Subject: Sprue pickers for our moulding shops

We run horizontal injection presses of 50 to 200 tons and need a swing-arm sprue picker that lifts the sprue out of the open mould and drops it beside the press. Our plants take 400 a year. Our own fitters repair them with hand tools, so wearing parts should come from ordinary distributors.

The picker stands on the fixed platen, on four M10 tapped holes: two rows, 71 and 103 mm behind the mould-side face, 124 mm apart across the press. One machine may weigh 45 kg. We have 1,600 mm of free height above the platen.

Sprues are 1 to 10 mm thick where they can be gripped, and weigh up to 1 kg. They need up to 50 N to come free, and at least 100 mm of draw along the press. The arm has a 600 mm stroke at 1.6 m/s. It must grip 300 mm below the platen's top and, when raised, keep all its own parts over the mould 200 mm above it. It then swings out 70 to 80 degrees, to the operator's side on some presses and to the rear on others, and gives the sprue a quarter turn before letting go.

Moulds change often. The setter must be able to shift the gripping plane by 100 mm along the press without tools, and turn the picker out of the crane's way by hand.

Each press offers air at 5 bar, 230 V mains and 24 V signals. The halls are warm, with oil mist and plastic dust. Electrics follow IEC 60204-1. If air or power fails, the arm must not drop into the mould or fall from its swung-out position. The press may close only when the arm is out of the way, and it has to know whether the sprue was taken.

## Design

**What the arm weighs on everything else**

The jaws have to go deep into the mould on a long thin arm, and everything that moves them hangs ahead of the platen. I expect arm, rail, wrist, gripper and a 1 kg sprue to come to about 7 kg. With its carriage that is some 12 kg, and the whole swinging frame about 20 kg, centred up to 400 mm ahead of the column's axis. Those three figures size the machine.

All strokes run between two fixed ends, and 5 bar air is at every press. Servo axes would add motors, brakes and drives that a fitter can't mend with hand tools. I use air cylinders, with throttles for speed and switches at the ends that matter.

**One long arm under 1,600 mm**

A telescopic arm would stand lower, but it needs a second slide and a belt. A single-stage arm 900 mm long, with the swing axis 575 mm above the platen, peaks at about 1,375 mm at the top of its drag chain. That fits, so the simple arm wins.

The 15 mm profile rail is screwed to the arm and moves with it; its two blocks stay on the carriage. A fixed rail would need a second long beam on the carriage to carry it. With the arm right down, the jaws grip 937 mm below the swing axis. The blocks' centres are 97 mm apart, so a 50 N pull there puts 50 × 0.99 / 0.097 = 510 N on the lower one. The guide is rated at 11.4 kN.

The arm cylinder has a 25 mm bore: 245 N down and 206 N up, against about 70 N of weight. At 1.6 m/s, stopping the down stroke takes ½ × 7 × 1.6² = 9 J, plus (245 + 70) × 0.05 = 16 J from drive and weight. So an M20 absorber with 50 mm of stroke meets a stop clamped on the rail, and it must be ordered for more than 25 J a stroke. A smaller absorber ends the up stroke.

The arm is a 45 × 22 mm extrusion in 6063. Its section includes the rail's seat, four screw ports and a hollow for the tubes of wrist and gripper.

**Drawing the sprue, and moving that plane by hand**

The carriage slides on two rods in ball bushes. As plain cantilevers carrying 12 kg at 365 mm, 20 mm rods sag 59 × 365³ / (3 × 206,000 × 7,854) = 0.6 mm. Rods of 16 mm would sag 2.4 times as much, so I take 20. An end plate and two channel rails close the frame and stiffen it further.

The kick cylinder, 20 mm bore and 125 mm stroke, sits on a crossbar clamped to both rods by hand levers. It gives 157 N in the direction that draws the sprue. A separate stop, clamped to one rod, ends the draw. The crossbar can go 160 mm forward from its drawn place. Both sliders are bored 20.08 mm, with a relief hole opposite each slit so that the clamp can close over the play.

**Swinging 20 kg to either side**

At 90 degrees with the arm down, the sprue alone asks 1 × 9.81 × 0.937 = 9 N m. With the arm's own weight I estimate 28 N m, still to be tested. A vane actuator would need 28 / 0.5 MPa = 56 cm³ per radian, and is an uncommon spare. A 50 mm round cylinder on a crank gives 881 N on the return. Its shortest lever is 44 mm, which makes 39 N m.

The crank has two slots. The pin's place along a slot sets the swing from 90 down to 60 degrees, and the other slot swings the arm to the other side. Each slot leans 11 degrees, so the retracted cylinder always leaves the arm upright.

The swing shaft runs in a 6207 and a 6206. Their centres are 117.5 mm apart. The frame's weight and the cylinder's 982 N push load the rear one most: (196 × 336.5 + 982 × 168) / 117.5 = 1,970 N, which is little for a 6206. An M12 screw draws the frame's hub against a 54 mm collar. The frame's 62 N m would open that face below about 7 kN of clamping, and an M12 holds 20 kN comfortably.

**Wrist and jaws**

A 20 mm compact cylinder drives a rack on a 19-tooth pinion of module 1. A quarter turn takes 9.5 × π/2 = 14.9 mm of its 15 mm stroke. The weaker direction gives 132 × 9.5 = 1.25 N m.

The gripper's 32 mm piston pulls 346 N less 57 N of spring, which is 289 N. Through levers of 12 and 39 mm that leaves 44 N at each jaw. Smooth pads would hold only by friction, so each jaw ends in hooked tines with a vee that close round the sprue. I estimate they hold 60 N without friction. A small switch sees a jaw's waist only when a sprue keeps the jaw part open.

**When the air goes**

With the arm up, a spring drives a 10 mm pin under its foot plate. The pin draws at 2.5 to 3.0 bar, while the cylinder already bears the arm at 70 / 412 mm² = 1.7 bar, so the arm is carried before it is released. Lower down, a check valve in the up line holds it. A double check valve shuts both swing lines. Swung right out, the air behind it pushes with 982 N against a load of 28 / 0.044 = 640 N, so the frame stays there while 640 / 1,963 mm² = 3.3 bar is left. How long the seals keep that, and the arm's up line its 1.7 bar, is to be tested; if they leak too soon, both cylinders need rod locks. The trapped air must be bled, with the arm upright, before anyone loosens the crank pin.

A swing stopped midway may settle by about 15 degrees before the trapped air holds it, and can hit someone. So the arm's whole sweep has to be fenced off at every press, and no picker may run without that fence. Its gate switch goes in series with the press's guard door, in the stop chain that cuts the picker's air. A hand can come at 2 m/s, so the gate must stand at least 2 m from the sweep for each second that the frame takes to settle; that time is to be measured. The fence stands on your floor and isn't part of the picker. Will you put one up at every press?

Jaws that opened when air or power failed could drop a sprue into the mould or onto someone. Their valve therefore rests on "grip", and a check valve keeps the air in. A 1 kg sprue pulls with 10 N, and the hooks hold 60 N when the piston pulls 289 N. With the spring's 57 N the piston needs 10 / 60 × 289 + 57 = 105 N, which is 1.5 bar on its 691 mm². The trapped air starts at 5 bar; how long it lasts is to be tested. A bleed button opens the jaws by hand, once someone holds the sprue.

The mould-close permit runs through two contacts. One of them belongs to a relay that only the arm-up or swing-out switch can feed.

**Making 400 a year**

Pedestal, column, frame root, end plate and carriage are hollow or branched shapes with machined seats. Welding each one would need jigs and leave distortion; permanent moulds are a lot of tooling for 400. I sand cast them in A356, with 1.2 degrees of draft and 2 mm of stock on machined faces. The crank is ductile iron, because its slots take the pin's clamping.

Shafts and studs are turned steel. Crossbar, rear stop and foot plate are milled from 6061, and the wrist and gripper bodies are machined from extruded 6061 bar. Box and brackets are laser-cut and bent sheet. The horn-shaped arm stop and its jaw are investment cast steel. Cylinders, absorbers, bearings, guides, valves and chain are bought, most of them in common sizes.

**Tubes, assembly and service**

The valve island sits on the column. The swing's two tubes go straight to their cylinder. The others pass through a 28.5 mm conduit to the carriage, and those of wrist and gripper go on through a drag chain and down inside the arm. Mains stays in the control box, and no more than 24 V leaves it.

Assembly runs outward: swivel, column, shaft with crank, swing cylinder, box and valves, frame root with rods, rear stop, carriage with arm, crossbar, end plate and side rails, then lock, wrist, gripper, chain and tubes. The carriage is cut back round the arm cylinder's nut so that a socket reaches it.

**Check against the brief**

- Platen holes: met, 71 and 103 mm behind the platen's face and 124 mm apart.
- Height 1,600 mm: met, about 1,375.
- Mass 45 kg: about 35 by estimate; to be weighed.
- Grip 300 mm below the platen's top: met, 362. Clear by 200 mm when raised: met, 226 with the jaws open.
- Stroke 600 mm: met, with the arm's stop clamped near the top of its rail. Speed 1.6 m/s: to be tested with the throttles set.
- Draw 100 mm: met, 125. Pull 50 N: the kick gives 157; the jaws' hold is to be tested, as is their 1 to 10 mm range.
- Swing 70 to 80 degrees, both sides: met at the crank, 60 to 90; the conduit's reach on the second side is to be tested. Quarter turn: met, within the limit on the sprue's overhang named below.
- Gripping plane shifted 100 mm without tools: met at the clamps, 160; the conduit's reach at the far end is to be tested.
- Turning aside by hand: met, 90 degrees with an index plunger and a clamp lever.
- Air or power failure: the arm's pin and the check valves, the jaws' among them, are designed in, to be tested. A swing stopped midway may settle, and needs the fence named above.
- Press permits, sprue sensing and IEC 60204-1: designed in, to be tested.
- Air at 5 bar, 230 V mains, 24 V signals: met, the picker is drawn for all three.
- Oil mist, dust and warmth: missed at the control box, whose face has 18 open slots and 8 holes. It must be closed and sealed, and its heat then worked out.
- Repair: missed in part. Bearings, bushes, absorbers and most cylinders come from distributors; jaws and wrist gears come from us, and the swing cylinder's long rod and the latch cylinder are special orders. Will you take jaws, wrist gears, swing cylinders and latch cylinders from us as spares?

Weak spots that stay open: the slim arm will bend some millimetres under a full pull, to be measured when the jaws' hold is tested. A 1 kg sprue may hang no more than about 120 mm off the wrist's axis when the arm lies flat. Do any of yours hang out further? If the jaws' own tube bursts, their spring opens them and the sprue falls. Before release the gripper must be changed, so that a spring closes the jaws and air opens them.

design.py (build123d, millimetres) builds the pieces and their assembly, and ends with product, the parts list, where each made piece names the folder of its shop programs. Its other words: bodies: what moves as one, the first standing still; joins: how the copies of a body hold; joints: a tree, each at 0 in the pose drawn; stops: copies that meet at the end of a range; loops: pins that close a linkage; couples: gears, screws, belts and cables; followers: pushed along until they touch; springs: their two ends; cables: drawn only; order: each copy with the way it comes from, and how far; show: about six seconds of the product at work; stands: false if it is held, hung or bolted down; mounted: what a wall, door or bench holds; edge: stands at a table's edge; part_of: the larger machine; yearly: how many are made in a year; spec: the ratings, loads, sizes and flows of such a product; drives: what moves each axis; tools: tool points with their payload. Part 1 of 5:

FILE: design.py
"""Pneumatic swing-arm sprue picker, 600 mm stroke: swung out, arm up, locked."""

import math
from functools import cache
from typing import NamedTuple

from build123d import *


X, Y, Z = Vector(1, 0, 0), Vector(0, 1, 0), Vector(0, 0, 1)
LOW = (Align.CENTER, Align.CENTER, Align.MIN)
CUT = Mode.SUBTRACT
PITCH = {3: 0.5, 4: 0.7, 5: 0.8, 6: 1, 8: 1.25, 10: 1.5, 12: 1.75, 16: 2}
G18, G18_PITCH, G14, G14_PITCH = 9.73, 0.907, 13.16, 1.337  # G1/8 and G1/4 air ports, ISO 228
DOWEL_TIGHT = 0.02  # a dowel's hole is reamed so much under size
DRAFT, STOCK = 1.2, 2  # of the sand castings


class Holes(NamedTuple):
    """Like holes: their mouths, the way in, diameter and depth; with a pitch they are tapped."""

    spots: list
    along: Vector
    d: float
    depth: float
    pitch: float = 0
    through: bool = False

    @property
    def core(self):
        return round((self.d - self.pitch) * 10 + 0.01) / 10

    @property
    def drilled(self):
        return self.depth + (0 if self.through else 3 * self.pitch)


class Clip(NamedTuple):
    """A nylon P-clip: its bundle, its band's width and thickness, and its screw."""

    d: float
    width: float
    t: float
    screw: float

    @property
    def eye(self):
        """The bundle's centre, from the screw's place on the seat."""
        return Vector(-self.d / 2 - 8, 0, self.d / 2 + self.t)

    @property
    def legs(self):
        return 2 * self.t + 0.2


def clear(spots, along, d, depth):
    return Holes(spots, along, d, depth, through=True)


def tapped(spots, along, d, depth, pitch=None, through=False):
    return Holes(spots, along, d, depth, pitch or PITCH[d], through)


def polar(r, angle):
    return r * math.cos(math.radians(angle)), r * math.sin(math.radians(angle))


BOTH = (-1, 1)

# ---------------------------------------------------------------- axes
SWING_Z, SWUNG, SWING_RANGE = 575, 69, 90
SWIVEL_RANGE = -90  # away from the operator
ARM_X = -264  # the arm's centre line, along the swing axis
KICK_STROKE, KICK_OUT = 125, 75
ARM_STROKE = 600
WRIST_RANGE = 90

# ---------------------------------------------------------------- pedestal and swivel
FOOT_T, FOOT_FRONT, FOOT_CLIP, FOOT_REAR, FOOT_HALF, FOOT_REAR_HALF = 14, -121, -16, 54, 80, 44
PLATEN_BOLTS, JACK_AT = [(-55, 62), (-23, 62)], (-108, 70)  # each side: M10 into the fixed platen, and a jack screw that levels the foot
PEDESTAL_BASE, PEDESTAL_TOP, PEDESTAL_HALF = (-86, 46), (-66, 62), 46
FLANGE_D, FLANGE_Z, RING_Z, RING_T, FLANGE_T = 165, 110, 123, 15, 15
COLUMN_Z = RING_Z + RING_T
WALL, DECK_Z = 7, 86  # walls of pedestal and column, underside of the pedestal's deck
SPIGOT_D, PILOT_D, PILOT_H, SPIGOT_BORE, END_PLAY, RING_LEAD = 60, 70, 5, 25, 0.1, 0.8
KEEPER_D, KEEPER_T, KEEPER_R, KEEPER_SEAT = 72, 6, 21, 76
SWIVEL_STOP_R, SWIVEL_STOP_D, SWIVEL_STOP_AT, SWIVEL_STOP_DEEP, SWIVEL_STOP_PLAY = 48, 8, 225, 7, 0.2
INDEX_R, INDEX_PIN, INDEX_HOLE, INDEX_TRAVEL, INDEX_THREAD = 70, 10, 10.2, 8, 16
CLAMP_Z, CLAMP_NECK = 96, 58
FLANGE_BOLTS = [(i * 25, j * 64) for i in BOTH for j in BOTH]
NIPPLE_X = -74
GREASE_WAY = (4, 1.5)  # from under the nipple to the journal, width and depth
FOOT_HOLES = clear([(x, j * y, 0) for x, y in PLATEN_BOLTS for j in BOTH], Z, 11, FOOT_T + 2)
JACK_THREADS = tapped([(JACK_AT[0], j * JACK_AT[1], 0) for j in BOTH], Z, 10, FOOT_T + 1, through=True)
INDEX_HOLES = Holes([(*polar(INDEX_R, 90 + a), RING_Z) for a in (0, SWIVEL_RANGE)], -Z, INDEX_HOLE, INDEX_TRAVEL + 1)
CLAMP_THREAD = tapped([(0, PEDESTAL_HALF + 1, CLAMP_Z)], -Y, 10, PEDESTAL_HALF + 3 - SPIGOT_D / 2, through=True)
RING_THREADS = tapped([(x, y, RING_T) for x, y in FLANGE_BOLTS], -Z, 10, RING_T, through=True)
RING_INDEX = tapped([(0, INDEX_R, RING_T)], -Z, INDEX_THREAD, RING_T, 1.5, True)
RING_PIN = clear([(*polar(SWIVEL_STOP_R, SWIVEL_STOP_AT), RING_T)], -Z, SWIVEL_STOP_D - DOWEL_TIGHT, RING_T)
RING_GREASE = clear([(NIPPLE_X, 0, RING_T)], -Z, 5, RING_T)
SPIGOT_L = RING_Z - DECK_Z + END_PLAY
SPIGOT_THREADS = tapped([(*polar(KEEPER_R, a), -SPIGOT_L) for a in range(0, 360, 90)], Z, 6, 17)

# ---------------------------------------------------------------- column
COLUMN_X, COLUMN_Y, COLUMN_R = 63, 50, 11
BARREL_D, BARREL_HALF, BARREL_EDGE = 122, 65, 10
NOSE_D, NOSE_X, TAIL_D, TAIL_X = 96, -78, 80, 68  # bearing bosses
FRONT_BEARING, REAR_BEARING = (35, 72, 17), (30, 62, 16)  # 6207 and 6206
FRONT_BEARING_X, REAR_BEARING_X = -72, 46
REAR_SEAT = REAR_BEARING[1] - 0.02  # a press fit: it has no circlip
RIBS_X, RIB_T, RIB_FOOT, RIB_H = (-44, 0, 44), 7, 17, 24
PAD_Y = COLUMN_Y + 3  # machined pads on both sides
BOX_PADS = [(-46, 46, 198, 218), (-46, 46, 504, 524)]
VALVE_PAD = (-48, 48, 222, 524)
PIVOT_Z, PIVOT_BOSS_X = 178, 70
BOX_BOLTS = [(i * 37, z) for i in BOTH for z in (208, 514)]
LEAD_AT, GLAND_D = (-26, 327), 25  # the island's cable runs straight through the column, and its plug passes both holes
DUMP_AT, DUMP, DUMP_BOLT = (20, 278), (60, 40, 30), (25, 14)  # the dump valve: place, width, height and depth, screws
REGULATOR_SIDE, COUPLING_HEX = 40, 6  # it stands out on the dump valve, so that its bowl hangs free beside the flange
ISLAND_AT, ISLAND_BOLTS = (7, 406), (21, 54)
CONDUIT_FOOT = (-26, 536)
BRACKET_W, BRACKET_T, BRACKET_OUT, BRACKET_DOWN, BRACKET_EYE, BRACKET_BOLT = 46, 2, 58, 30, 35, (16, 21)
PAD_WALL = WALL + 4
FLANGE_HOLES = clear([(x, y, COLUMN_Z) for x, y in FLANGE_BOLTS], Z, 11, FLANGE_T + 2)
PLUNGER_NOTCH, NOTCH_H, FLANGE_SKIM = 33, FLANGE_T + 4, 1.5
NIPPLE_THREAD = tapped([(NIPPLE_X, 0, COLUMN_Z)], Z, 6, FLANGE_T + 2, through=True)
PIVOT_THREAD = tapped([(PIVOT_BOSS_X, 0, PIVOT_Z)], -X, 16, 24, through=True)
BOX_THREADS = tapped([(x, -PAD_Y, z) for x, z in BOX_BOLTS], Y, 6, PAD_WALL, through=True)
LEAD_HOLE = clear([(LEAD_AT[0], -COLUMN_Y, LEAD_AT[1])], Y, GLAND_D, WALL + 1)
DUMP_THREADS = tapped([(DUMP_AT[0] + i * DUMP_BOLT[0], PAD_Y, DUMP_AT[1] + i * DUMP_BOLT[1]) for i in BOTH], -Y, 4, PAD_WALL, through=True)
ISLAND_THREADS = tapped([(ISLAND_AT[0] + i * ISLAND_BOLTS[0], PAD_Y, ISLAND_AT[1] + j * ISLAND_BOLTS[1]) for i in BOTH for j in BOTH], -Y, 5, PAD_WALL, through=True)
CONDUIT_THREADS = tapped([(CONDUIT_FOOT[0] + i * BRACKET_BOLT[0], PAD_Y, CONDUIT_FOOT[1] - BRACKET_BOLT[1]) for i in BOTH], -Y, 5, PAD_WALL, through=True)
GLAND_THREAD = tapped([(LEAD_AT[0], PAD_Y, LEAD_AT[1])], -Y, GLAND_D, PAD_WALL, 1.5, True)

# ---------------------------------------------------------------- swing drive
HUB_FRONT, HUB_REAR, HUB_WASHER_D = -135, -86, 40
# An M12 screw and its sunk washer draw the hub against the shaft's collar, whose face takes the frame's moment and torque.
HUB_BORE, HUB_WASHER_T, HUB_DRAW, COLLAR_D, COLLAR_L, SHOULDER_D = 30, 9, 1, 54, 9, 45
HUB_SINK = (13, 27)  # hole and countersink for ISO 10642 M12
SHAFT_FRONT = HUB_FRONT + HUB_WASHER_T + HUB_DRAW
SHAFT_THREAD = tapped([(0, 0, SHAFT_FRONT)], Z, 12, 24)
CRANK_X, CRANK_L, CRANK_HALF, CRANK_TOP = 71, 48, 25, 40
BAR_T, BAR_W, BAR_END = 19, 40, 20  # the crank's slotted bar, and how far it runs on past the slots
ANGLE_PIN, PIN_D, PIN_RECESS, PIN_WASHER, BALL_W = (50, -50), 14, 9, 2.5, 19
# Along its slot the pin sets the swing from 90 to 60 degrees; the slot leans so that the arm stays upright when swung in. The other slot swings to the other side.
PIN_SLIDE, SLOT_LEAN = (-2, 35), -11
PINCH_Z, SLIT = 27, 2
KEY = (8, 7, 32, 4)  # DIN 6885 A, in hub and crank: width, height, length, depth in the shaft
KEY_RISE = 3.3  # DIN 6885 keyway in the hub
SWING_BORE, SWING_STROKE, SWING_BODY = 50, 100, (20, 220)
SWING_CYLINDER_X = CRANK_X + BAR_T + 2 * PIN_WASHER + BALL_W / 2
EYE_W, ROD_END_H, ROD_END_DEEP = 20, 57, 25
PINCH_HOLE = clear([(CRANK_L / 2, CRANK_HALF - 3, PINCH_Z)], -Y, 9, CRANK_HALF - 3)
PINCH_SEAT = Holes([(CRANK_L / 2, CRANK_HALF + 1, PINCH_Z)], -Y, 15, 4)
PINCH_THREAD = tapped([(CRANK_L / 2, 0, PINCH_Z)], -Y, 8, CRANK_HALF + 1, through=True)
# DIN 471 and DIN 472 rings by seat: thickness, groove, groove's width, ring's width, lug, gap
SHAFT_RINGS = {35: (1.5, 33, 1.6, 3.9, 5.6, 5), 30: (1.5, 28.6, 1.6, 3.5, 5, 4.2), 12: (1, 11.5, 1.1, 1.8, 3.3, 3.3)}
BORE_RINGS = {72: (2.5, 75, 2.65, 6.4, 7.8, 9.6), 28: (1.2, 29.4, 1.3, 2.9, 4.8, 5.6)}

# ---------------------------------------------------------------- kick frame: x along the swing axis, y across the frame, z along the arm
ROD_D, ROD_Y = 20, 86
ROOT_X, ROOT_HALF_X, ROOT_HALF_Z, HUB_D, HUB_BOSS_D, HUB_BOSS_Z = -110, 24, 22, 60, 46, 42
ROOT_RIB = (10, 36, 112)  # along each arm: thickness, height at the hub, where it runs out
SIDE_Y, SIDE_W, SIDE_H, SIDE_T = 136, 23, 54, 3
SEAT_Y = SIDE_Y - SIDE_T
END_X, END_T, END_BOSS_D, END_BOSS_H, END_DIP, TONGUE_H = -619, 10, 40, 16, (-17, -50), 18
END_SHOULDER, END_KNEE, END_RIB = 48, (42, 3), (12, 14)  # where its top edge drops into the bow; thickness and height of the rib from each boss to its tongue
ROOT_SOCKET, ROD_X = 22, 4  # depth of the rods in the root, and their ends in the end plate
ROD_L = ROOT_X - ROOT_HALF_X + ROOT_SOCKET - END_X - ROD_X
SIDE_L = HUB_REAR - END_X
ROOT_BOLTS_X, END_BOLTS = (-12, 12), (9, 12)
TICK, TICKS, LONG_TICK, FIRST_TICK, FIRST_LONG_TICK, TICK_L, TICK_W, TICK_DEEP = 5, 96, 10, 7, 6, (6, 11), 1, 0.2
ROOT_FRONT = HUB_FRONT - ROOT_X
HUB_RECESS = Holes([(ROOT_FRONT, 0, 0)], X, HUB_WASHER_D, HUB_WASHER_T)
ROOT_SOCKETS = Holes([(ROOT_FRONT, j * ROD_Y, 0) for j in BOTH], X, ROD_D, ROOT_SOCKET + 1)
ROOT_ROD_HOLES = clear([(-ROOT_HALF_X, j * ROD_Y, 0) for j in BOTH], X, 9, 2 * ROOT_HALF_X + 1)
ROOT_ROD_SEATS = Holes([(ROOT_HALF_X, j * ROD_Y, 0) for j in BOTH], -X, 15, 10)
ROOT_THREADS = [tapped([(x, j * SEAT_Y, 0) for x in ROOT_BOLTS_X], -j * Y, 5, 12) for j in BOTH]
DOG_HOLE = Holes([(HUB_BORE / 2, 0, ROOT_X)], -X, 6, 3)  # in the shaft, for the hub screw's dog point
HUB_THREAD = tapped([(0, 0, HUB_BOSS_Z)], -Z, 8, HUB_BOSS_Z - HUB_BORE / 2 + 1, through=True)
END_SOCKETS = Holes([(END_BOSS_H, j * ROD_Y, 0) for j in BOTH], -X, ROD_D, END_BOSS_H - ROD_X)
END_ROD_HOLES = clear([(END_BOSS_H, j * ROD_Y, 0) for j in BOTH], -X, 9, END_BOSS_H + END_T)
END_ROD_SEATS = Holes([(-END_T, j * ROD_Y, 0) for j in BOTH], X, 15, 8)
END_THREADS = [tapped([(END_BOLTS[0], j * SEAT_Y, k * END_BOLTS[1]) for k in BOTH], -j * Y, 5, 10) for j in BOTH]
SIDE_HOLES = clear([(END_BOLTS[0], 0, k * END_BOLTS[1]) for k in BOTH] + [(ROOT_X - END_X + x, 0, 0) for x in ROOT_BOLTS_X], Y, 5.5, SIDE_T)
SCALE_HOLE = clear([(439, 0, -17)], Y, 4, SIDE_T)
ROD_THREADS = [tapped([(0, 0, 0)], Z, 8, 22), tapped([(0, 0, ROD_L)], -Z, 8, 22)]
CROSSBAR_X, CROSSBAR_T, CROSSBAR_HALF, CLAMP_H, LEVER_Y = -433, 16, 111, 40, 103
REAR_STOP_X, REAR_STOP_T, REAR_DAMPER_Y = -170, 24, -52
REAR_STOP_TAIL = (-124, SIDE_H / 2 - SIDE_T - 0.5)  # runs in the side rail, so the stop can't turn on its rod
FRONT_DAMPER_Y = 32
SLIDE_BORE = ROD_D + 0.08  # the rods are ground for the ball bushes, so the sliders' play is in their bores, which stay bare
CROSSBAR_BORES = clear([(0, j * ROD_Y, 0) for j in BOTH], X, SLIDE_BORE, CROSSBAR_T)
CROSSBAR_RELIEFS = clear([(0, j * (ROD_Y - 12), 0) for j in BOTH], X, 6, CROSSBAR_T)  # opposite the slits: the clamps bend here, and shut over that play
CROSSBAR_THREADS = [tapped([(0, 0, 0)], X, 22, CROSSBAR_T, 1.5, True), tapped([(0, FRONT_DAMPER_Y, 0)], X, 14, CROSSBAR_T, 1.5, True)]
CROSSBAR_LEVERS = [(CROSSBAR_T / 2, j * LEVER_Y) for j in BOTH]
LOOP_CLIP, LOOP_CLIP_Y, CLIP_FLAT = Clip(12, 10, 1.2, 4), -34, 7  # on a bevel of the crossbar's lower edge, it aims the kick cylinder's tubes down into their loop
LOOP_CLIP_THREAD = tapped([(CLIP_FLAT / 2, LOOP_CLIP_Y, (CLIP_FLAT - CLAMP_H) / 2)], (X + Z).normalized(), 4, 9)
CLIP_FLAT_ENDS, CLIP_FLAT_OUT = [(LOOP_CLIP_Y + y, -CLAMP_H / 2) for y in (-6, 18)], 0.5  # it runs out in cones, whose axes stand so far off the edge
REAR_STOP_BORE = clear([(0, -ROD_Y, 0)], X, SLIDE_BORE, REAR_STOP_T)
REAR_STOP_RELIEF = clear([(0, 14 - ROD_Y, 0)], X, 10, REAR_STOP_T)
REAR_STOP_THREAD = tapped([(0, REAR_DAMPER_Y, 0)], X, 14, REAR_STOP_T, 1.5, True)
REAR_STOP_LEVER = [(REAR_STOP_T / 2, -LEVER_Y)]
KICK_BODY, ADAPTER_AF, ADAPTER_H = 197, 19, 7
ADAPTER_D, ADAPTER_STUD, ADAPTER_PITCH = 16, 14, 1.5
DAMPER_STROKE, DAMPER_OUT, DAMPER_L = 15, 13, (80, 50)  # M14 x 1.5 absorbers: stroke, nose to tip when pressed home, long and short body

# ---------------------------------------------------------------- carriage: origin on the arm's centre line, between the rods
RAIL_W, RAIL_H, RAIL_L, RAIL_PITCH, RAIL_SINK, RAIL_X, RAIL_MID = 15, 15, 880, 60, 5.3, -9, 319  # size 15 profile rail
BLOCK_H, BLOCK_W, BLOCK_L, BLOCK_STEEL, BLOCK_BOLT, BLOCKS_Z = 28, 34, 61.4, 39.4, 13, (53, -44)
BLOCK_X = RAIL_X - BLOCK_H
BRIDGE_X, BRIDGE_HALF, BRIDGE_Z, BRIDGE_BLEND, BAND_X = -47, 29, (-76, 84), 4, -52
WING_X, WING_TOP, WING_BOTTOM, WING_SIDE, CARRIAGE_PARTING = (-31, 17), 72, -62, 70, 6
BUSH_D, BUSH_L, BUSH_X, BOSS_D, BUSH_SCREW_R = 32, 80, -54, 50, 19.5
CHANNEL = (19.5, 25.5, -12)  # half widths at the blocks and at the arm, and the step between
LIFT_AT, LIFT_SHOULDER, LIFT_BODY, LIFT_PORT = (-6, 47), -49, 700, 11  # the arm cylinder
SPARE_BOLT = (15, 14)  # empty holes round its well
PORT_EXTENSION = 12  # brings its front throttle's hexagon out of the casting
CHEEK_X = -29  # under the wings the bridge ends here, and leaves room for a socket on the cylinder's nut
ABSORBER_AT, ABSORBER_NOSE, ABSORBER_STROKE, ABSORBER_OUT = (-16, -50), 102, 50, 18
UP_DAMPER_AT = (-4, -47)
FRONT_PAD_X, REAR_PAD_X = -27, 15
CONDUIT_HEAD_Z = 82
TROUGH_BOLTS, LOCK_BOLTS = [(-3, 58), (10, 58)], [(-15, -70), (7, -70)]
BLOCK_SPOTS = [(j * BLOCK_BOLT, z + k * BLOCK_BOLT) for z in BLOCKS_Z for j in BOTH for k in BOTH]
BLOCK_HOLES = clear([(BRIDGE_X, y, z) for y, z in BLOCK_SPOTS], X, 4.5, BLOCK_X - BRIDGE_X + STOCK)
BLOCK_SEATS = Holes([(BRIDGE_X, y, z) for y, z in BLOCK_SPOTS], X, 7.5, 4.5)
KICK_THREAD = tapped([(BAND_X, 0, 0)], X, ADAPTER_D, BLOCK_X - BAND_X + STOCK, ADAPTER_PITCH, True)
BUSH_THREADS = [tapped([(x, j * ROD_Y, k * BUSH_SCREW_R) for j in BOTH for k in BOTH], way, 4, 10) for x, way in ((BUSH_X, X), (BUSH_X + BUSH_L, -X))]
FRONT_PAD = Holes([(BAND_X, FRONT_DAMPER_Y, 0)], X, 16, FRONT_PAD_X - BAND_X)
REAR_PAD = Holes([(BUSH_X + BUSH_L, REAR_DAMPER_Y, 0)], -X, 17, BUSH_X + BUSH_L - REAR_PAD_X)
LIFT_WELL = Holes([(*LIFT_AT, WING_TOP)], -Z, 32, WING_TOP - LIFT_SHOULDER)
LIFT_HOLE = clear([(*LIFT_AT, WING_BOTTOM)], Z, 22.2, LIFT_SHOULDER - WING_BOTTOM + 1)
PORT_WINDOW = Holes([(WING_X[0], LIFT_AT[1], LIFT_SHOULDER + LIFT_PORT)], X, 21, 18)
SPARE_THREADS = tapped([(LIFT_AT[0] + i * SPARE_BOLT[0], LIFT_AT[1] + j * SPARE_BOLT[1], WING_TOP) for i in BOTH for j in BOTH], -Z, 4, 4.5)
ABSORBER_WELL = Holes([(*ABSORBER_AT, WING_TOP)], -Z, 18.5, 98)
ABSORBER_THREAD = tapped([(*ABSORBER_AT, WING_TOP)], -Z, 20, 34, 1.5)
UP_DAMPER_THREAD = tapped([(*UP_DAMPER_AT, WING_BOTTOM)], Z, 14, 22, 1.5)
TROUGH_THREADS = tapped([(x, -WING_SIDE, z) for x, z in TROUGH_BOLTS], Y, 5, 10)
LOCK_THREADS = tapped([(x, y, WING_BOTTOM) for x, y in LOCK_BOLTS], Z, 6, 15)
HEAD_THREADS = tapped([(LIFT_AT[0] + i * BRACKET_BOLT[0], WING_SIDE, CONDUIT_HEAD_Z - BRACKET_BOLT[1]) for i in BOTH], -Y, 5, 10)
# Two clips hold the bundle of tubes to the carriage, out of the way of the crossbar and its absorber.
TRUNK_CLIP, CLIP_SPACER, CLIP_LEAN = Clip(16, 12, 1.4, 5), 20, 20  # the upper one stands on a spacer, and leans with the bundle
WING_CLIP_THREAD = tapped([(WING_X[0], 44, 24)], X, 5, 11, through=True)
BRIDGE_CLIP_THREAD = tapped([(BRIDGE_X, 0, -68)], X, 5, BLOCK_X - BRIDGE_X, through=True)
STRAPS_Z = [94 + 117 * k for k in range(5)]

# ---------------------------------------------------------------- arm, in the carriage's coordinates
ARM_T, ARM_W, ARM_L, ARM_Z, ARM_WALL, ARM_SEAT, ARM_PORT, ARM_SLIT = 22, 45, 900, -138, 2.5, 6.5, (6.5, 18), 1.6
ARM_WINDOWS, WINDOW, GROMMET_LIP = (515, -106), (13, 46), 1  # where the tubes enter and leave the arm
RAIL_SCREWS_Z = [RAIL_MID + k * RAIL_PITCH for k in range(-7, 8)]
RAIL_THREADS = tapped([(RAIL_X, 0, z) for z in RAIL_SCREWS_Z], X, 4, ARM_SEAT, through=True)
ARM_PORTS = [(i * ARM_PORT[0], j * ARM_PORT[1]) for i in BOTH for j in BOTH]
ARM_END_THREADS = tapped([(x, y, ARM_Z) for x, y in ARM_PORTS], Z, 5, 18)
STOP_Z, STOP_L, STOP_BACK, STOP_HALF, STOP_SPLIT, STOP_PAD = 531, 44, 14, 17, 4, (16, -4, 22)  # pad: diameter, striking face, top
STOP_BOLTS = [(-RAIL_H - 5.5, k * 11) for k in BOTH]
STOP_SEAT_Y, STOP_GAP, STOP_FLUTE = -15, 1, (-3, 5)  # under the screws' heads; between saddle and jaw; place and width of the groove along its back
STOP_SEATS = Holes([(x, -40, z) for x, z in STOP_BOLTS], Y, 11, 40 + STOP_SEAT_Y)
STOP_HOLES = clear([(x, STOP_SEAT_Y, z) for x, z in STOP_BOLTS], Y, 6.6, STOP_SPLIT - STOP_SEAT_Y)
STOP_THREADS = tapped([(x, STOP_SPLIT + STOP_GAP, z) for x, z in STOP_BOLTS], Y, 6, STOP_HALF - STOP_SPLIT - STOP_GAP, through=True)
STOP_TRAVEL = STOP_Z + STOP_PAD[1] - ABSORBER_NOSE - ABSORBER_OUT  # the stroke as it is set
PLATE_T, PLATE_X, PLATE_Y = 12, (-23, 32), (-78, 60)
PLATE_Z = ARM_Z - PLATE_T
WRIST_BOLTS = [(x, j * 12) for x in (-17, 26) for j in BOTH]
PLATE_HOLES = clear([(x, y, 0) for x, y in ARM_PORTS], Z, 5.5, PLATE_T)
PLATE_SEATS = Holes([(x, y, 0) for x, y in ARM_PORTS], Z, 9.5, 5.5)
PLATE_THREADS = tapped([(x, y, 0) for x, y in WRIST_BOLTS], Z, 5, PLATE_T, through=True)
COUPLER_HOLE = clear([(*LIFT_AT, 0)], Z, 9, PLATE_T)
COUPLER_AF, COUPLER_L, COUPLER_STUD = 17, 58, 24
COUPLER_THREAD = tapped([(0, 0, COUPLER_L)], -Z, 10, 19, 1.25)
LOCK_AT, LOCK_PIN, LOCK_TRAVEL, LOCK_REACH, LOCK_SIDE, LOCK_L, LOCK_BOLT = (-4, -90, -156.5), 10, 12, 20, 32, 40, 11
LOCK_SPRING = (60, 70)  # newtons, pin out and drawn in: it is right out at 2.5 bar, and the loaded arm sinks at 1.7
LOCK_T, LOCK_W, LOCK_FOOT, LOCK_END = 4, 38, 30, 19  # its bracket
SENSOR_BOLTS_Z, SENSOR_SLIDE = (-108, -120), 4  # the arm switch is set in slots

# ---------------------------------------------------------------- drag chain
LINK, LINK_W, LINK_H, CHAIN_X, CHAIN_Y, CHAIN_Z = 36, 31, 26, 30, -119, 182
LYING_LINKS, FREE_LINKS = 4, 16  # in the trough, and rolling
SAG, BEND_AT, BEND_LINKS = 2.7, 11.5, 4  # lean of the free run; where the bend starts and how long it is, in links
END_BOLTS_Z = (19, 30)  # from the end pin
CHAIN_FOOT_L, CHAIN_FOOT_BOLT = 2 * LINK, (5, 10)  # the fixed end link; its bolts each side of the middle, and from its pin
TROUGH_T, TROUGH_W, TROUGH_LIP, TROUGH_Z = 3, 44, 18, (108, 300)
GUARD_T, GUARD_Y, GUARD_Z = 3, (-36, 20), (688, 748)  # the plate between the chain's head and the arm
TROUGH_Y = CHAIN_Y - LINK_H / 2


def chain_bend(start, lean):
    """The turn at each free pin, up to the head's, and where the head then lies as z, y."""
    share = [max(0, min(k + 0.5, start + BEND_LINKS) - max(k - 0.5, start)) / BEND_LINKS for k in range(FREE_LINKS)]
    turns = [lean, *((180 - lean) * s for s in share[1:]), 0]
    return turns, sum((Vector(polar(LINK, sum(turns[: k + 1]))) for k in range(FREE_LINKS)), Vector())


def chain_turns(stroke):
    """With the arm lowered by stroke, the bend rolls down half as far, and the free run leans to meet it."""
    start, lean, head = BEND_AT, SAG, chain_bend(BEND_AT, SAG)[1] - X * stroke
    for _ in range(20):
        miss = head - chain_bend(start, lean)[1]
        start, lean = start + miss.X / (2 * LINK), lean + math.degrees(miss.Y / (start * LINK))
    return chain_bend(start, lean)[0]


def chain_pins():
    y, z, heading, pins = CHAIN_Y, CHAIN_Z, 0, []
    for turn in [0] * LYING_LINKS + chain_turns(0):
        heading += turn
        pins.append((y, z, heading))
        dz, dy = polar(LINK, heading)
        y, z = y + dy, z + dz
    return pins


PINS = chain_pins()
CHAIN_THREADS = tapped([(ARM_T / 2, PINS[-1][0], PINS[-1][1] - z) for z in END_BOLTS_Z], -X, 4, 8.5, through=True)
TROUGH_CHAIN_HOLES = clear([(CHAIN_X + i * CHAIN_FOOT_BOLT[0], TROUGH_Y, CHAIN_Z - CHAIN_FOOT_BOLT[1]) for i in BOTH], -Y, 4.5, TROUGH_T)

# ---------------------------------------------------------------- wrist: origin on its axis, under the foot plate
WRIST_X, WRIST_Y, WRIST_H, BAR_R = PLATE_X, (-32, 28), 54, 3
MODULE, TEETH, BACKLASH, PINION_Z, PINION_W = 1, 19, 0.1, -34, 14
UPPER_BEARING, LOWER_BEARING, UPPER_Z, LOWER_Z = (10, 22, 6), (15, 28, 7), -11, -50  # 6900 and 6902
UPPER_SEAT = UPPER_BEARING[1] - 0.01  # a press fit
RACK_D, RACK_L, RACK_STUD, RACK_TEETH, WRIST_STROKE = 12, 38, 9, (-7, 4), 15
RACK_X = MODULE * (TEETH / 2 - 1) + RACK_D / 2
RACK_Y = WRIST_Y[0] + 6
WRIST_CYLINDER, WRIST_CYLINDER_BOLT = (34, 36), 12  # side and length
SHAFT_END, SHAFT_FLAT = -76, 1
WRIST_HOLES = clear([(x, y, -WRIST_H) for x, y in WRIST_BOLTS], Z, 5.5, WRIST_H)
WRIST_SEATS = Holes(WRIST_HOLES.spots, Z, 9.5, 14)
RACK_BORE = clear([(RACK_X, WRIST_Y[0], PINION_Z)], Y, RACK_D, WRIST_Y[1] - WRIST_Y[0])
WRIST_THREADS = tapped([(RACK_X + i * WRIST_CYLINDER_BOLT, WRIST_Y[0], PINION_Z - i * WRIST_CYLINDER_BOLT) for i in BOTH], Y, 4, 11)
WRIST_CLIP, WRIST_CLIP_THREAD = Clip(4, 10, 1.2, 4), tapped([(WRIST_X[1], 0, -10)], -X, 4, 9)  # the gripper's tube hangs from it in a free bow

# ---------------------------------------------------------------- gripper: origin on its axis, on top of its body
GRIP_T, GRIP_W, GRIP_H, CAP_H, CAP_PILOT, CAP_SOCKET = 38, 44, 86, 22, 3, 18
GRIP_Z = SHAFT_END + CAP_SOCKET - CAP_H
GRIP_BORE, GRIP_DEEP, GRIP_ROD, PISTON_T, PISTON_HEEL = 32, 33, 12, 9, 5
JAW_T, JAW_SLOT_Z, JAW_PIVOT, JAW_LEVER, JAW_NOSE, JAW_L, JAW_ANGLE, JAW_PIN = 10, -52, (17, -66), 12, 5, 47, 24, 4
# Each jaw ends in two hooked tines with a vee in them. The tines of the two jaws pass each other, and shut a sprue of 1 to 10 mm in on four sides.
HEAD_TOP, HEAD_W, TINE_T, TINE_ROOT, JAW_WAIST = -30.5, 18, 4, -9, 7
VEE_AT, VEE_R, VEE_FLANK, VEE_HOOK, VEE_PAST = -39, 2.6, 9, 55, 1  # from the pivot; bottom; flanks; the hook's angle; how far an empty jaw shuts past the middle
GRIP_STROKE = round(2 * polar(JAW_LEVER, JAW_ANGLE / 2)[1], 1)
SPRING_D, SPRING_WIRE, SPRING_FREE, SPRING_COILS = 20, 1.6, 27, 3
PISTON_TOP = PISTON_HEEL + PISTON_T - GRIP_DEEP
SPRING_L = -CAP_PILOT - PISTON_TOP
CAP_BOLTS = [(i * 12, j * 17) for i in BOTH for j in BOTH]
CAP_HOLES = clear([(x, y, CAP_H) for x, y in CAP_BOLTS], -Z, 4.5, CAP_H)
CAP_SEATS = Holes([(x, y, CAP_H) for x, y in CAP_BOLTS], -Z, 7.5, 10)
CAP_THREAD = tapped([(-GRIP_T / 2, 0, CAP_H / 2 + 1)], X, 5, (GRIP_T - LOWER_BEARING[0]) / 2 + 1, through=True)
GRIP_THREADS = tapped([(x, y, 0) for x, y in CAP_BOLTS], -Z, 4, 10)
GUIDE_MOUTH = 0.8  # lead-in for the rod seal
GRIP_GUIDE = clear([(0, 0, -GRIP_DEEP)], -Z, GRIP_ROD, GRIP_H - GRIP_DEEP)
# The port lies under the wrist's cylinder, so that the wrist carries its elbow past the tube's clip and not round the housing.
GRIP_PORT, ELBOW_LEAN = tapped([(0, -GRIP_W / 2, 3 - GRIP_DEEP)], Y, 5, (GRIP_W - GRIP_BORE) / 2 + 1, through=True), 20
GRIP_VENT = clear([(0, -GRIP_W / 2, -CAP_PILOT - 3)], Y, 2, (GRIP_W - GRIP_BORE) / 2 + 1)
JAW_PIN_HOLES = clear([(GRIP_T / 2, j * JAW_PIVOT[0], JAW_PIVOT[1]) for j in BOTH], -X, JAW_PIN - DOWEL_TIGHT, GRIP_T)
# The runner switch looks at a jaw's waist. Shut on nothing, the waist stops short of it; wide open, it has gone past; only a sprue holds it there.
RUNNER_AT, RUNNER_GAP, RUNNER_SLIDE = (18.1, -93), 0.5, 2  # y, z; from the jaw; how far its slot lets it be set each way
HOLDER_T, HOLDER_Y, HOLDER_Z, HOLDER_BOLTS = 2, (5, 26), (-99, -73), [(9, -79), (16, -79)]
HOLDER_THREADS = tapped([(GRIP_T / 2, *at) for at in HOLDER_BOLTS], -X, 3, 7.5)

# ---------------------------------------------------------------- control box: origin on the column's pads, x across, z up, the face toward -y
BOX_W, BOX_D, BOX_Z, BOX_R, BOX_T, BACK_T, BACK_EAR = 92, 48, (222, 528), 8, 1.2, 2, 24
SWITCH_AT, SWITCH_CUT, LAMP_AT, BUTTON_AT = (-22, 490), (22, 28.5), (16, 492), (28, 443)
GRILLE_AT, GRILLE_SLOTS, GRILLE_R, GRILLE_SLOT, GRILLE_EYE = (-14, 443), 18, 16, (9.4, 0.6, 1.6), (8, 6.5, 2.5)
TAB_W, TAB_SCREW_Y, CLINCH_HOLE = 24, -14, 5.4
SOCKET_Y, SOCKET_CUT, SOCKET_REAR, SOCKET_FLANK, SOCKET_BOLT = -33, (30.5, 13), (27.5, 10.7), 10, 16.65  # D-sub 15, shell A, IEC 60807: cut-out, rear shell, lean of their flanks, screws
SUPPLY_X, SUPPLY_Z, SUPPLY_BOLT, EARTH_AT = -17, 271, 27.5, (35, 283)
INLET_AT, PRESS_AT, COVER_EARTH_AT = (-23, 248), (-26, 338), (-34, 296)  # y, z in the cover's rear wall, the plugs well under the crank's sweep
INLET_CUT = (27.5, 32)  # fused inlet C14, IEC 60320
BOARD, BOARD_Z, BOARD_BOLT, STANDOFF = (78, 110, 1.6), 416, (35, 51), 10
BOARD_SPOTS = [(i * BOARD_BOLT[0], j * BOARD_BOLT[1]) for i in BOTH for j in BOTH]
PLUG_AT = {"power": (23, -48), "press": (33.5, -22), "island": (-13, -47), "pendant": (33.5, 10), "panel": (22, 46)}  # on the board
TAB_Z = (BOX_Z[0] + BOX_T, BOX_Z[1] - BOX_T)
TAB_HOLES = [clear([(0, TAB_SCREW_Y, z)], way, CLINCH_HOLE, BACK_T) for z, way in zip(TAB_Z, (Z, -Z))]


# ================================================================ features
def facing(at, along, across=None):
    return Location(Plane(at, z_dir=along, x_dir=across) if across is not None else Plane(at, z_dir=along))


def post(at, along, d, length, mode=Mode.ADD):
    with Locations(facing(at, along)):
        Cylinder(d / 2, length, align=LOW, mode=mode)


def block(xs, ys, zs, mode=Mode.ADD):
    with Locations((min(xs), min(ys), min(zs))):
        Box(*(abs(b - a) for a, b in (xs, ys, zs)), align=Align.MIN, mode=mode)


def drill(*tables):
    for holes in tables:
        with Locations(*[facing(Vector(spot) - holes.along * 0.5, holes.along) for spot in holes.spots]):
            Cylinder(holes.d / 2, holes.depth + 0.5, align=LOW, mode=CUT)
            if holes.drilled > holes.depth:
                Cylinder(holes.core / 2, holes.drilled + 0.5, align=LOW, mode=CUT)


def outline(*corners):
    """A polygon through corners (x, y), or (x, y, radius)."""
    corners = [c for c, before in zip(corners, (corners[-1], *corners)) if c[:2] != before[:2]]
    with BuildSketch() as sketch:
        with BuildLine():
            Polyline(*[c[:2] for c in corners], close=True)
        make_face()
        for c in corners:
            if c[2:] and c[2]:
                fillet(sketch.vertices().sort_by_distance((*c[:2], 0))[0], c[2])
    face = sketch.sketch.face()
    return face if face.normal_at().Z > 0 else -face


def mirrored(*corners):
    """Corners on the +y side, followed by their images on the -y side."""
    return [*corners, *((c[0], -c[1], *c[2:]) for c in reversed(corners) if c[1])]


def flanked(*corners):
    """Corners on the +x side, followed by their images on the -x side."""
    return [*corners, *((-c[0], *c[1:]) for c in reversed(corners) if c[0])]


def turned(profile, plane=Plane.XZ, axis=Axis.Z, mode=Mode.ADD):
    """Revolves a profile of (diameter, z), or (diameter, z, corner radius)."""
    revolve(plane * outline(*((p[0] / 2, *p[1:]) for p in profile)), axis, mode=mode)


def hexagon(af, z0, z1, rotation=0):
    with BuildSketch() as six:
        RegularPolygon(af / 2, 6, major_radius=False, rotation=rotation)
    extrude(Plane.XY.offset(z0) * six.sketch, z1 - z0)


def drafted(face, plane, below, above, edge=(2, 2)):
    """A cast lump that narrows both ways from the parting plane, its rims rounded."""
    with BuildPart() as lump:
        extrude(plane * face, above, dir=plane.z_dir, taper=DRAFT)
        extrude(plane * -face, below, dir=-plane.z_dir, taper=DRAFT)
        for end, r in zip((0, -1), edge):
            if r:
                fillet(lump.faces().sort_by(Axis(plane.origin, plane.z_dir))[end].edges(), r)
    return lump.part


def flange(raw, faced):
    """A round flange that is cast on edge, from its raw face to the one that is machined; both fall away from the parting, y = 0."""
    r, way = FLANGE_D / 2, math.copysign(1, faced - raw)
    lean, stock = way * r * math.tan(math.radians(DRAFT)), faced + way * STOCK
    with BuildPart() as plate:
        turned([(0, raw - lean - way * 0.1), (FLANGE_D, raw - lean - way * 0.1, 3), (FLANGE_D, stock + 2 * lean), (0, stock + 2 * lean)])
        extrude(Plane.YZ * outline(*flanked((0, raw - lean), (r + 1, raw), (r + 1, stock), (0, stock + lean))), FLANGE_D, both=True, mode=Mode.INTERSECT)
    return plate.part


def disc(d, at=(0, 0)):
    with BuildSketch() as sketch:
        with Locations(at):
            Circle(d / 2)
    return sketch.sketch.face()


def oblong(a, b, width):
    """A round-ended slot between two centres."""
    a, b = Vector(a), Vector(b)
    with BuildSketch() as sketch:
        SlotCenterPoint((a + b) / 2, b, width)
    return sketch.sketch.face()


def waist(x0, x1, half, r):
    """Section of pedestal and column: a rounded rectangle that is widest at the parting, y = 0."""
    crown = half * math.tan(math.radians(DRAFT))
    return outline(*mirrored((x1 + crown, 0), (x1, half, r), (x0, half, r), (x0 - crown, 0)))


# ================================================================ pedestal and swivel
def pedestal_side(z):
    share = (z - FOOT_T) / (FLANGE_Z - FOOT_T)
    return [a + (b - a) * share for a, b in zip(PEDESTAL_BASE, PEDESTAL_TOP)]


def pedestal_tube(z0, z1, wall=0):
    with BuildPart() as tube:
        loft([Plane.XY.offset(z) * waist(pedestal_side(z)[0] + wall, pedestal_side(z)[1] - wall, PEDESTAL_HALF - wall, 12 - wall) for z in (z0, z1)], ruled=True)
    return tube.part


@cache
def pedestal_casting():
    """The outer shape as cast, parted at y = 0."""
    lean = FOOT_HALF * math.tan(math.radians(DRAFT))
    with BuildPart() as foot:
        extrude(Plane.XY.offset(-STOCK - lean) * outline(*mirrored((FOOT_REAR + 1, 0), (FOOT_REAR, FOOT_REAR_HALF, 3), (FOOT_CLIP, FOOT_HALF, 3), (FOOT_FRONT, FOOT_HALF, 3), (FOOT_FRONT - lean, 0))), 30)
        extrude(Plane.YZ * outline(*flanked((0, -STOCK - lean), (FOOT_HALF + 1, -STOCK), (FOOT_HALF + 1, FOOT_T), (0, FOOT_T + lean))), 150, both=True, mode=Mode.INTERSECT)
    with BuildPart() as casting:
        add(flange(FLANGE_Z + 1, RING_Z))
        add(foot.part)
        add(pedestal_tube(FOOT_T - 4, FLANGE_Z + 4))
        tube = [f for f in casting.faces() if f.bounding_box().size.Z > 80]
        fillet([e for f in tube for e in f.edges() if e.bounding_box().size.Z < 10], 3)
    return casting.part


@cache
def pedestal_room(below=10):
    """The cored room, open under the foot, and the cored hole in the deck."""
    with BuildPart() as room:
        add(pedestal_tube(-below, DECK_Z - STOCK, WALL - 1))
        fillet(room.faces().sort_by(Axis.Z)[-1].edges(), 3)
        post((0, 0, DECK_Z - 5), Z, SPIGOT_D - 3 * STOCK, RING_Z - DECK_Z + 5 + below)
    return room.part


def swivel_groove():
    """The pin runs free of its sides, and meets each end just as the index plunger stands over its hole."""
    short = math.copysign(math.degrees(SWIVEL_STOP_PLAY / SWIVEL_STOP_R), SWIVEL_RANGE)
    with BuildSketch() as groove:
        with BuildLine():
            arc = CenterArc((0, 0), SWIVEL_STOP_R, SWIVEL_STOP_AT + short, SWIVEL_RANGE - 2 * short)
        SlotArc(arc, SWIVEL_STOP_D + 2 * SWIVEL_STOP_PLAY)
    return groove.sketch.face()


def make_pedestal():
    with BuildPart() as pedestal:
        add(pedestal_casting())
        add(pedestal_room(), mode=CUT)
        block((-150, 150), (-100, 100), (0, RING_Z), Mode.INTERSECT)
        post((0, 0, 0), Z, SPIGOT_D, RING_Z, CUT)
        post((0, 0, DECK_Z - 10), Z, KEEPER_SEAT, 10, CUT)
        turned([(0, RING_Z), (0, RING_Z - 1), (SPIGOT_D, RING_Z - 1), (SPIGOT_D + 2, RING_Z)], mode=CUT)
        extrude(Plane.XY.offset(RING_Z) * swivel_groove(), -SWIVEL_STOP_DEEP, mode=CUT)
        extrude(Plane.XY.offset(RING_Z) * oblong((NIPPLE_X, 0), (0, 0), GREASE_WAY[0]), -GREASE_WAY[1], mode=CUT)
        drill(FOOT_HOLES, JACK_THREADS, INDEX_HOLES, CLAMP_THREAD)
    return pedestal.part


def make_swivel_ring():
    with BuildPart() as ring:
        Cylinder(FLANGE_D / 2, RING_T, align=LOW)
        Hole(SPIGOT_D / 2)
        turned([(0, RING_T), (0, RING_T - RING_LEAD), (SPIGOT_D, RING_T - RING_LEAD), (SPIGOT_D + 2 * RING_LEAD, RING_T)], mode=CUT)
        drill(RING_THREADS, RING_INDEX, RING_PIN, RING_GREASE)
    return ring.part


# from the lower end up; pressed 0.08 tight into the ring, running 0.06 free in the pedestal
SPIGOT = [(SPIGOT_D - 2, -SPIGOT_L), (SPIGOT_D - 0.06, 1 - SPIGOT_L), (SPIGOT_D - 0.06, -1), (SPIGOT_D + 0.08, 0.5), (SPIGOT_D + 0.08, RING_T), (PILOT_D - 0.05, RING_T), (PILOT_D - 0.05, RING_T + PILOT_H - 1), (PILOT_D - 2.05, RING_T + PILOT_H)]
SPIGOT_NECK = (CLAMP_NECK, CLAMP_Z - RING_Z - 6, 12)  # the clamp's stud bears here, and leaves the journal unmarked


def groove(d, z, width):
    turned([(d, z), (d + 20, z), (d + 20, z + width), (d, z + width)], mode=CUT)


def make_spigot():
    with BuildPart() as spigot:
        turned([(SPIGOT_BORE, -SPIGOT_L), *SPIGOT, (SPIGOT_BORE, RING_T + PILOT_H)])
        groove(*SPIGOT_NECK)
        drill(SPIGOT_THREADS)
    return spigot.part


def keeper_flat():
    with BuildSketch() as flat:
        Circle(KEEPER_D / 2)
        with PolarLocations(KEEPER_R, 4):
            Circle(6.6 / 2, mode=CUT)
    return flat.sketch.face()


def make_keeper():
    with BuildPart() as keeper:
        extrude(keeper_flat(), KEEPER_T)
    return keeper.part


# ================================================================ column and swing drive
BARREL = Plane((0, 0, SWING_Z), x_dir=Z, z_dir=Y)  # its x is the radius, its y runs along the swing axis
SWING_AXIS = Axis((0, 0, SWING_Z), X)
FLANGE_TOP = COLUMN_Z + FLANGE_T


def side_plane(j, y):
    """The plane at j * y on a side of the column: its x is x, its y is z."""
    return Plane.XZ.offset(-j * y)

@cache
def column_casting():
    """The outer shape as cast, parted at y = 0."""
    with BuildPart() as casting:
        add(flange(FLANGE_TOP, COLUMN_Z))
        extrude(Plane.XY.offset(COLUMN_Z) * waist(-COLUMN_X, COLUMN_X, COLUMN_Y, COLUMN_R), SWING_Z - COLUMN_Z - 20)
        loft([Plane.XY.offset(FLANGE_TOP + z) * waist(-COLUMN_X - g, COLUMN_X + g, COLUMN_Y + g, COLUMN_R + 2.5 * g) for z, g in ((-1, 4), (6, -0.3))], ruled=True)
        turned([(0, NOSE_X - STOCK - 1), (NOSE_D - 4, NOSE_X - STOCK), (NOSE_D, -BARREL_HALF - 1, 3), (BARREL_D, -BARREL_HALF, BARREL_EDGE - 2), (BARREL_D, BARREL_HALF, BARREL_EDGE), (TAIL_D, BARREL_HALF + 1, 2), (TAIL_D - 4, TAIL_X + STOCK), (0, TAIL_X + STOCK + 1)], BARREL, SWING_AXIS)
        turned([(0, COLUMN_X - 5), (40, COLUMN_X - 5), (36, PIVOT_BOSS_X + STOCK), (0, PIVOT_BOSS_X + STOCK + 0.5)], Plane((0, 0, PIVOT_Z), x_dir=Z, z_dir=Y), Axis((0, 0, PIVOT_Z), X))
        for j, pads in ((-1, BOX_PADS), (1, [VALVE_PAD])):
            for x0, x1, z0, z1 in pads:
                faces = [side_plane(j, y) * outline((x0 - g, z0 - g, 4 + g), (x1 + g, z0 - g, 4 + g), (x1 + g, z1 + g, 4 + g), (x0 - g, z1 + g, 4 + g)) for y, g in ((COLUMN_Y - 1, 2), (PAD_Y + STOCK, -1))]
                loft(faces, ruled=True)
            for x in RIBS_X[:: 1 if j < 0 else 2]:  # the far side has the index plunger in place of the middle rib
                faces = [side_plane(j, y) * outline((x - t / 2, FLANGE_TOP - 2), (x + t / 2, FLANGE_TOP - 2), (x + t / 2, FLANGE_TOP + h, t / 3), (x - t / 2, FLANGE_TOP + h, t / 3)) for y, t, h in ((COLUMN_Y - 1, RIB_T + 1, RIB_H), (COLUMN_Y + RIB_FOOT, RIB_T - 1, 3))]
                loft(faces, ruled=True)
    return casting.part


@cache
def column_room(prints=8):
    """The cored room, with its ways out at the foot and at both ends of the barrel."""
    low, bore = FLANGE_TOP + 2, REAR_BEARING[1] - 3 * STOCK
    with BuildPart() as room:
        extrude(Plane.XY.offset(low) * waist(WALL - COLUMN_X, COLUMN_X - WALL, COLUMN_Y - WALL, COLUMN_R - 5), SWING_Z - low - 50)
        fillet(room.faces().sort_by(Axis.Z)[0].edges(), 3)
        block((PIVOT_BOSS_X - PIVOT_THREAD.depth + 1, COLUMN_X), (-16, 16), (low - 1, PIVOT_Z + 16), CUT)
        extrude(Plane.XY.offset(SWING_Z - 51) * waist(-48, 40, COLUMN_Y - WALL, COLUMN_R - 5), 31)
        turned([(0, NOSE_X - prints), (FRONT_BEARING[1] - 7, NOSE_X - prints), (FRONT_BEARING[1] - 7, -49), (BARREL_D - 2 * WALL, -49, 6), (BARREL_D - 2 * WALL, 41, 6), (bore, 41), (bore, TAIL_X + prints), (0, TAIL_X + prints)], BARREL, SWING_AXIS)
        post((0, 0, COLUMN_Z - prints), Z, PILOT_D - 3 * STOCK, low - COLUMN_Z + prints + 1)
    return room.part


SEAT_HALF, SEAT_R, SEAT_FROM, NIPPLE_SEAT = 8.5, 5, PAD_Y + 1, NIPPLE_X + 6  # flats on the flange, skimmed from the side, under its screws and the nipple
SEAT_Z = FLANGE_TOP - FLANGE_SKIM
FRONT_GROOVE = FRONT_BEARING_X - BORE_RINGS[72][2]


def plunger_notch():
    return Plane.XY.offset(COLUMN_Z) * oblong((0, INDEX_R), (0, INDEX_R + 15), PLUNGER_NOTCH)


def make_column():
    shoulder = FRONT_BEARING_X + FRONT_BEARING[2]
    with BuildPart() as column:
        add(column_casting())
        add(column_room(), mode=CUT)
        block((-100, 100), (-100, 100), (COLUMN_Z - 10, COLUMN_Z), CUT)
        post((NOSE_X, 0, SWING_Z), -X, BARREL_D, 10, CUT)
        post((TAIL_X, 0, SWING_Z), X, BARREL_D, 10, CUT)
        post((PIVOT_BOSS_X, 0, PIVOT_Z), X, 42, 10, CUT)
        turned([(0, NOSE_X), (FRONT_BEARING[1] + 2, NOSE_X), (FRONT_BEARING[1], NOSE_X + 1), (FRONT_BEARING[1], shoulder), (REAR_SEAT, shoulder), (REAR_SEAT, TAIL_X - 1), (REAR_SEAT + 2, TAIL_X), (0, TAIL_X)], BARREL, SWING_AXIS, CUT)
        post((FRONT_GROOVE, 0, SWING_Z), X, BORE_RINGS[72][1], BORE_RINGS[72][2], CUT)
        post((0, 0, COLUMN_Z), Z, PILOT_D, PILOT_H + 1, CUT)
        for j in BOTH:
            block((-60, 60), (j * PAD_Y, j * (PAD_Y + 5)), (BOX_PADS[0][2] - 5, VALVE_PAD[3] + 3), CUT)
        for x, y in FLANGE_BOLTS:
            seat = oblong((x - SEAT_HALF, SEAT_Z + SEAT_R), (x + SEAT_HALF, SEAT_Z + SEAT_R), 2 * SEAT_R)
            extrude(side_plane(math.copysign(1, y), SEAT_FROM) * seat, 40, dir=Y * math.copysign(1, y), mode=CUT)
        extrude(Plane.YZ.offset(NIPPLE_SEAT) * oblong((-4, SEAT_Z + SEAT_R), (4, SEAT_Z + SEAT_R), 2 * SEAT_R), 20, dir=-X, mode=CUT)
        extrude(plunger_notch(), NOTCH_H, mode=CUT)
        drill(FLANGE_HOLES, NIPPLE_THREAD, PIVOT_THREAD, BOX_THREADS, LEAD_HOLE, DUMP_THREADS, ISLAND_THREADS, CONDUIT_THREADS, GLAND_THREAD)
    return column.part


SHAFT_REAR = CRANK_X + CRANK_L
SHAFT_NECK = FRONT_BEARING_X + FRONT_BEARING[2] + 6
JOURNALS = [FRONT_BEARING[0] + 0.01, REAR_BEARING[0] + 0.01]  # k5
REAR_JOURNAL_END, CRANK_SEAT = REAR_BEARING_X + REAR_BEARING[2] + 1, REAR_BEARING[0] - 0.03
# along its own z, which is the swing axis; the hub slides on with 0.03 of play
SWING_SHAFT = [
    (HUB_BORE - 2, SHAFT_FRONT), (HUB_BORE - 0.03, SHAFT_FRONT + 1), (HUB_BORE - 0.03, HUB_REAR), (COLLAR_D, HUB_REAR), (COLLAR_D, HUB_REAR + COLLAR_L), (SHOULDER_D, HUB_REAR + COLLAR_L + 2),
    (SHOULDER_D, FRONT_BEARING_X), (JOURNALS[0], FRONT_BEARING_X), (JOURNALS[0], SHAFT_NECK), (34, SHAFT_NECK + 2),
    (34, REAR_BEARING_X), (JOURNALS[1], REAR_BEARING_X), (JOURNALS[1], REAR_JOURNAL_END - 0.5), (CRANK_SEAT, REAR_JOURNAL_END), (CRANK_SEAT, SHAFT_REAR - 1), (CRANK_SEAT - 2, SHAFT_REAR),
]
SHAFT_GROOVES = [(SHAFT_RINGS[d][1], x + w, SHAFT_RINGS[d][2]) for (d, _, w), x in ((FRONT_BEARING, FRONT_BEARING_X), (REAR_BEARING, REAR_BEARING_X))]
KEYWAYS = [(KEY, (SHAFT_FRONT + HUB_REAR) / 2, HUB_BORE), (KEY, CRANK_X + CRANK_L / 2, REAR_BEARING[0])]


def keyway_face(key, z, d):
    """The keyway's floor, facing out of the shaft."""
    return Plane((key[3] - d / 2, 0, z), x_dir=Z, z_dir=-X) * oblong(((key[0] - key[2]) / 2, 0), ((key[2] - key[0]) / 2, 0), key[0])


def make_swing_shaft():
    with BuildPart() as shaft:
        turned([(0, SHAFT_FRONT), *SWING_SHAFT, (0, SHAFT_REAR)])
        for sizes in SHAFT_GROOVES:
            groove(*sizes)
        for sizes in KEYWAYS:
            extrude(keyway_face(*sizes), 10, mode=CUT)
        drill(DOG_HOLE, SHAFT_THREAD)
    return shaft.part


# from its outer face inward
HUB_WASHER = [(HUB_WASHER_D - 1.2, 0), (HUB_WASHER_D - 0.2, -0.5), (HUB_WASHER_D - 0.2, -HUB_WASHER_T)]
HUB_WASHER_SINK = [(HUB_SINK[1], 0), (HUB_SINK[0], (HUB_SINK[0] - HUB_SINK[1]) / 2)]


def make_hub_washer():
    with BuildPart() as washer:
        turned([*HUB_WASHER, (HUB_SINK[0], -HUB_WASHER_T), *reversed(HUB_WASHER_SINK)])
    return washer.part


CRANK_PARTING, SLOT_WAY = BAR_T / 2, Vector(polar(1, SLOT_LEAN))
BAR_HALF, BAR_TOP = round(ANGLE_PIN[0] + PIN_SLIDE[1] + BAR_END), ANGLE_PIN[1] + BAR_W / 2
BAR_LOW = round(ANGLE_PIN[1] + SLOT_WAY.Y * PIN_SLIDE[1] - BAR_W / 2)


@cache
def crank_casting():
    parting = Plane.YZ.offset(CRANK_PARTING)
    bar = outline(*flanked((30, BAR_TOP - BAR_W, 40), (BAR_HALF, BAR_LOW, 16), (BAR_HALF, BAR_TOP - 7, 16), (CRANK_HALF, BAR_TOP, 8), (CRANK_HALF, CRANK_TOP, 4)))
    with BuildPart() as casting:
        add(drafted(bar, parting, CRANK_PARTING + STOCK, CRANK_PARTING + STOCK, (0, 0)))
        add(drafted(outline(*flanked((CRANK_HALF - 0.5, -CRANK_HALF, 12), (CRANK_HALF - 0.5, CRANK_TOP - 0.5, 4))), parting, 1, CRANK_L - CRANK_PARTING + STOCK, (0, 0)))
    return casting.part


def crank_slots(width, overrun):
    ends = [Vector(ANGLE_PIN) + SLOT_WAY * (slide + j * overrun) for slide, j in zip(PIN_SLIDE, BOTH)]
    return [oblong(*((j * end.X, end.Y) for end in ends), width) for j in BOTH]


PIN_SLOT, HEAD_SLOT = (PIN_D + 0.4, 0), (21.6, 4)  # width and overrun: for the M14 angle pin, and to keep its head from turning


def make_crank():
    bore = REAR_BEARING[0]
    with BuildPart() as crank:
        add(crank_casting())
        block((0, CRANK_L), (-120, 120), (BAR_LOW - 5, 50), Mode.INTERSECT)
        block((BAR_T, CRANK_L), (-120, 120), (BAR_LOW - 5, BAR_TOP + 3), CUT)
        post((0, 0, 0), X, bore, CRANK_L, CUT)
        block((0, CRANK_L), (-KEY[0] / 2, KEY[0] / 2), (0, -bore / 2 - KEY_RISE), CUT)
        block((0, CRANK_L), (-SLIT / 2, SLIT / 2), (0, CRANK_TOP), CUT)
        extrude([Plane.YZ * f for f in crank_slots(*PIN_SLOT)], BAR_T, mode=CUT)
        extrude([Plane.YZ * f for f in crank_slots(*HEAD_SLOT)], PIN_RECESS, mode=CUT)
        drill(PINCH_SEAT, PINCH_HOLE, PINCH_THREAD)
    return crank.part


STUD_AF, STUD_THREAD, STUD_HEX = 24, 23, SWING_CYLINDER_X - EYE_W / 2 - PIVOT_BOSS_X - 0.1
STUD_GROOVE = (SHAFT_RINGS[12][1], STUD_HEX + EYE_W + 0.2, SHAFT_RINGS[12][2])
STUD_END = STUD_HEX + EYE_W + 6
STUD_RELIEF = (13, -4, 4)
STUD_SHANK, STUD_PIN = [(13, -STUD_THREAD), (16, 1.5 - STUD_THREAD), (16, 0)], [(11.96, STUD_HEX), (11.96, STUD_END - 0.8), (10.36, STUD_END)]


def make_pivot_stud():
    with BuildPart() as stud:
        turned([(0, -STUD_THREAD), *STUD_SHANK, *STUD_PIN, (0, STUD_END)])
        groove(*STUD_RELIEF)
        groove(*STUD_GROOVE)
        hexagon(STUD_AF, 0, STUD_HEX)
    return stud.part


# ================================================================ kick frame
ROOT_POCKET = (36, 66, 14, 5)  # lightening pockets: from, to, half height, half the web between them
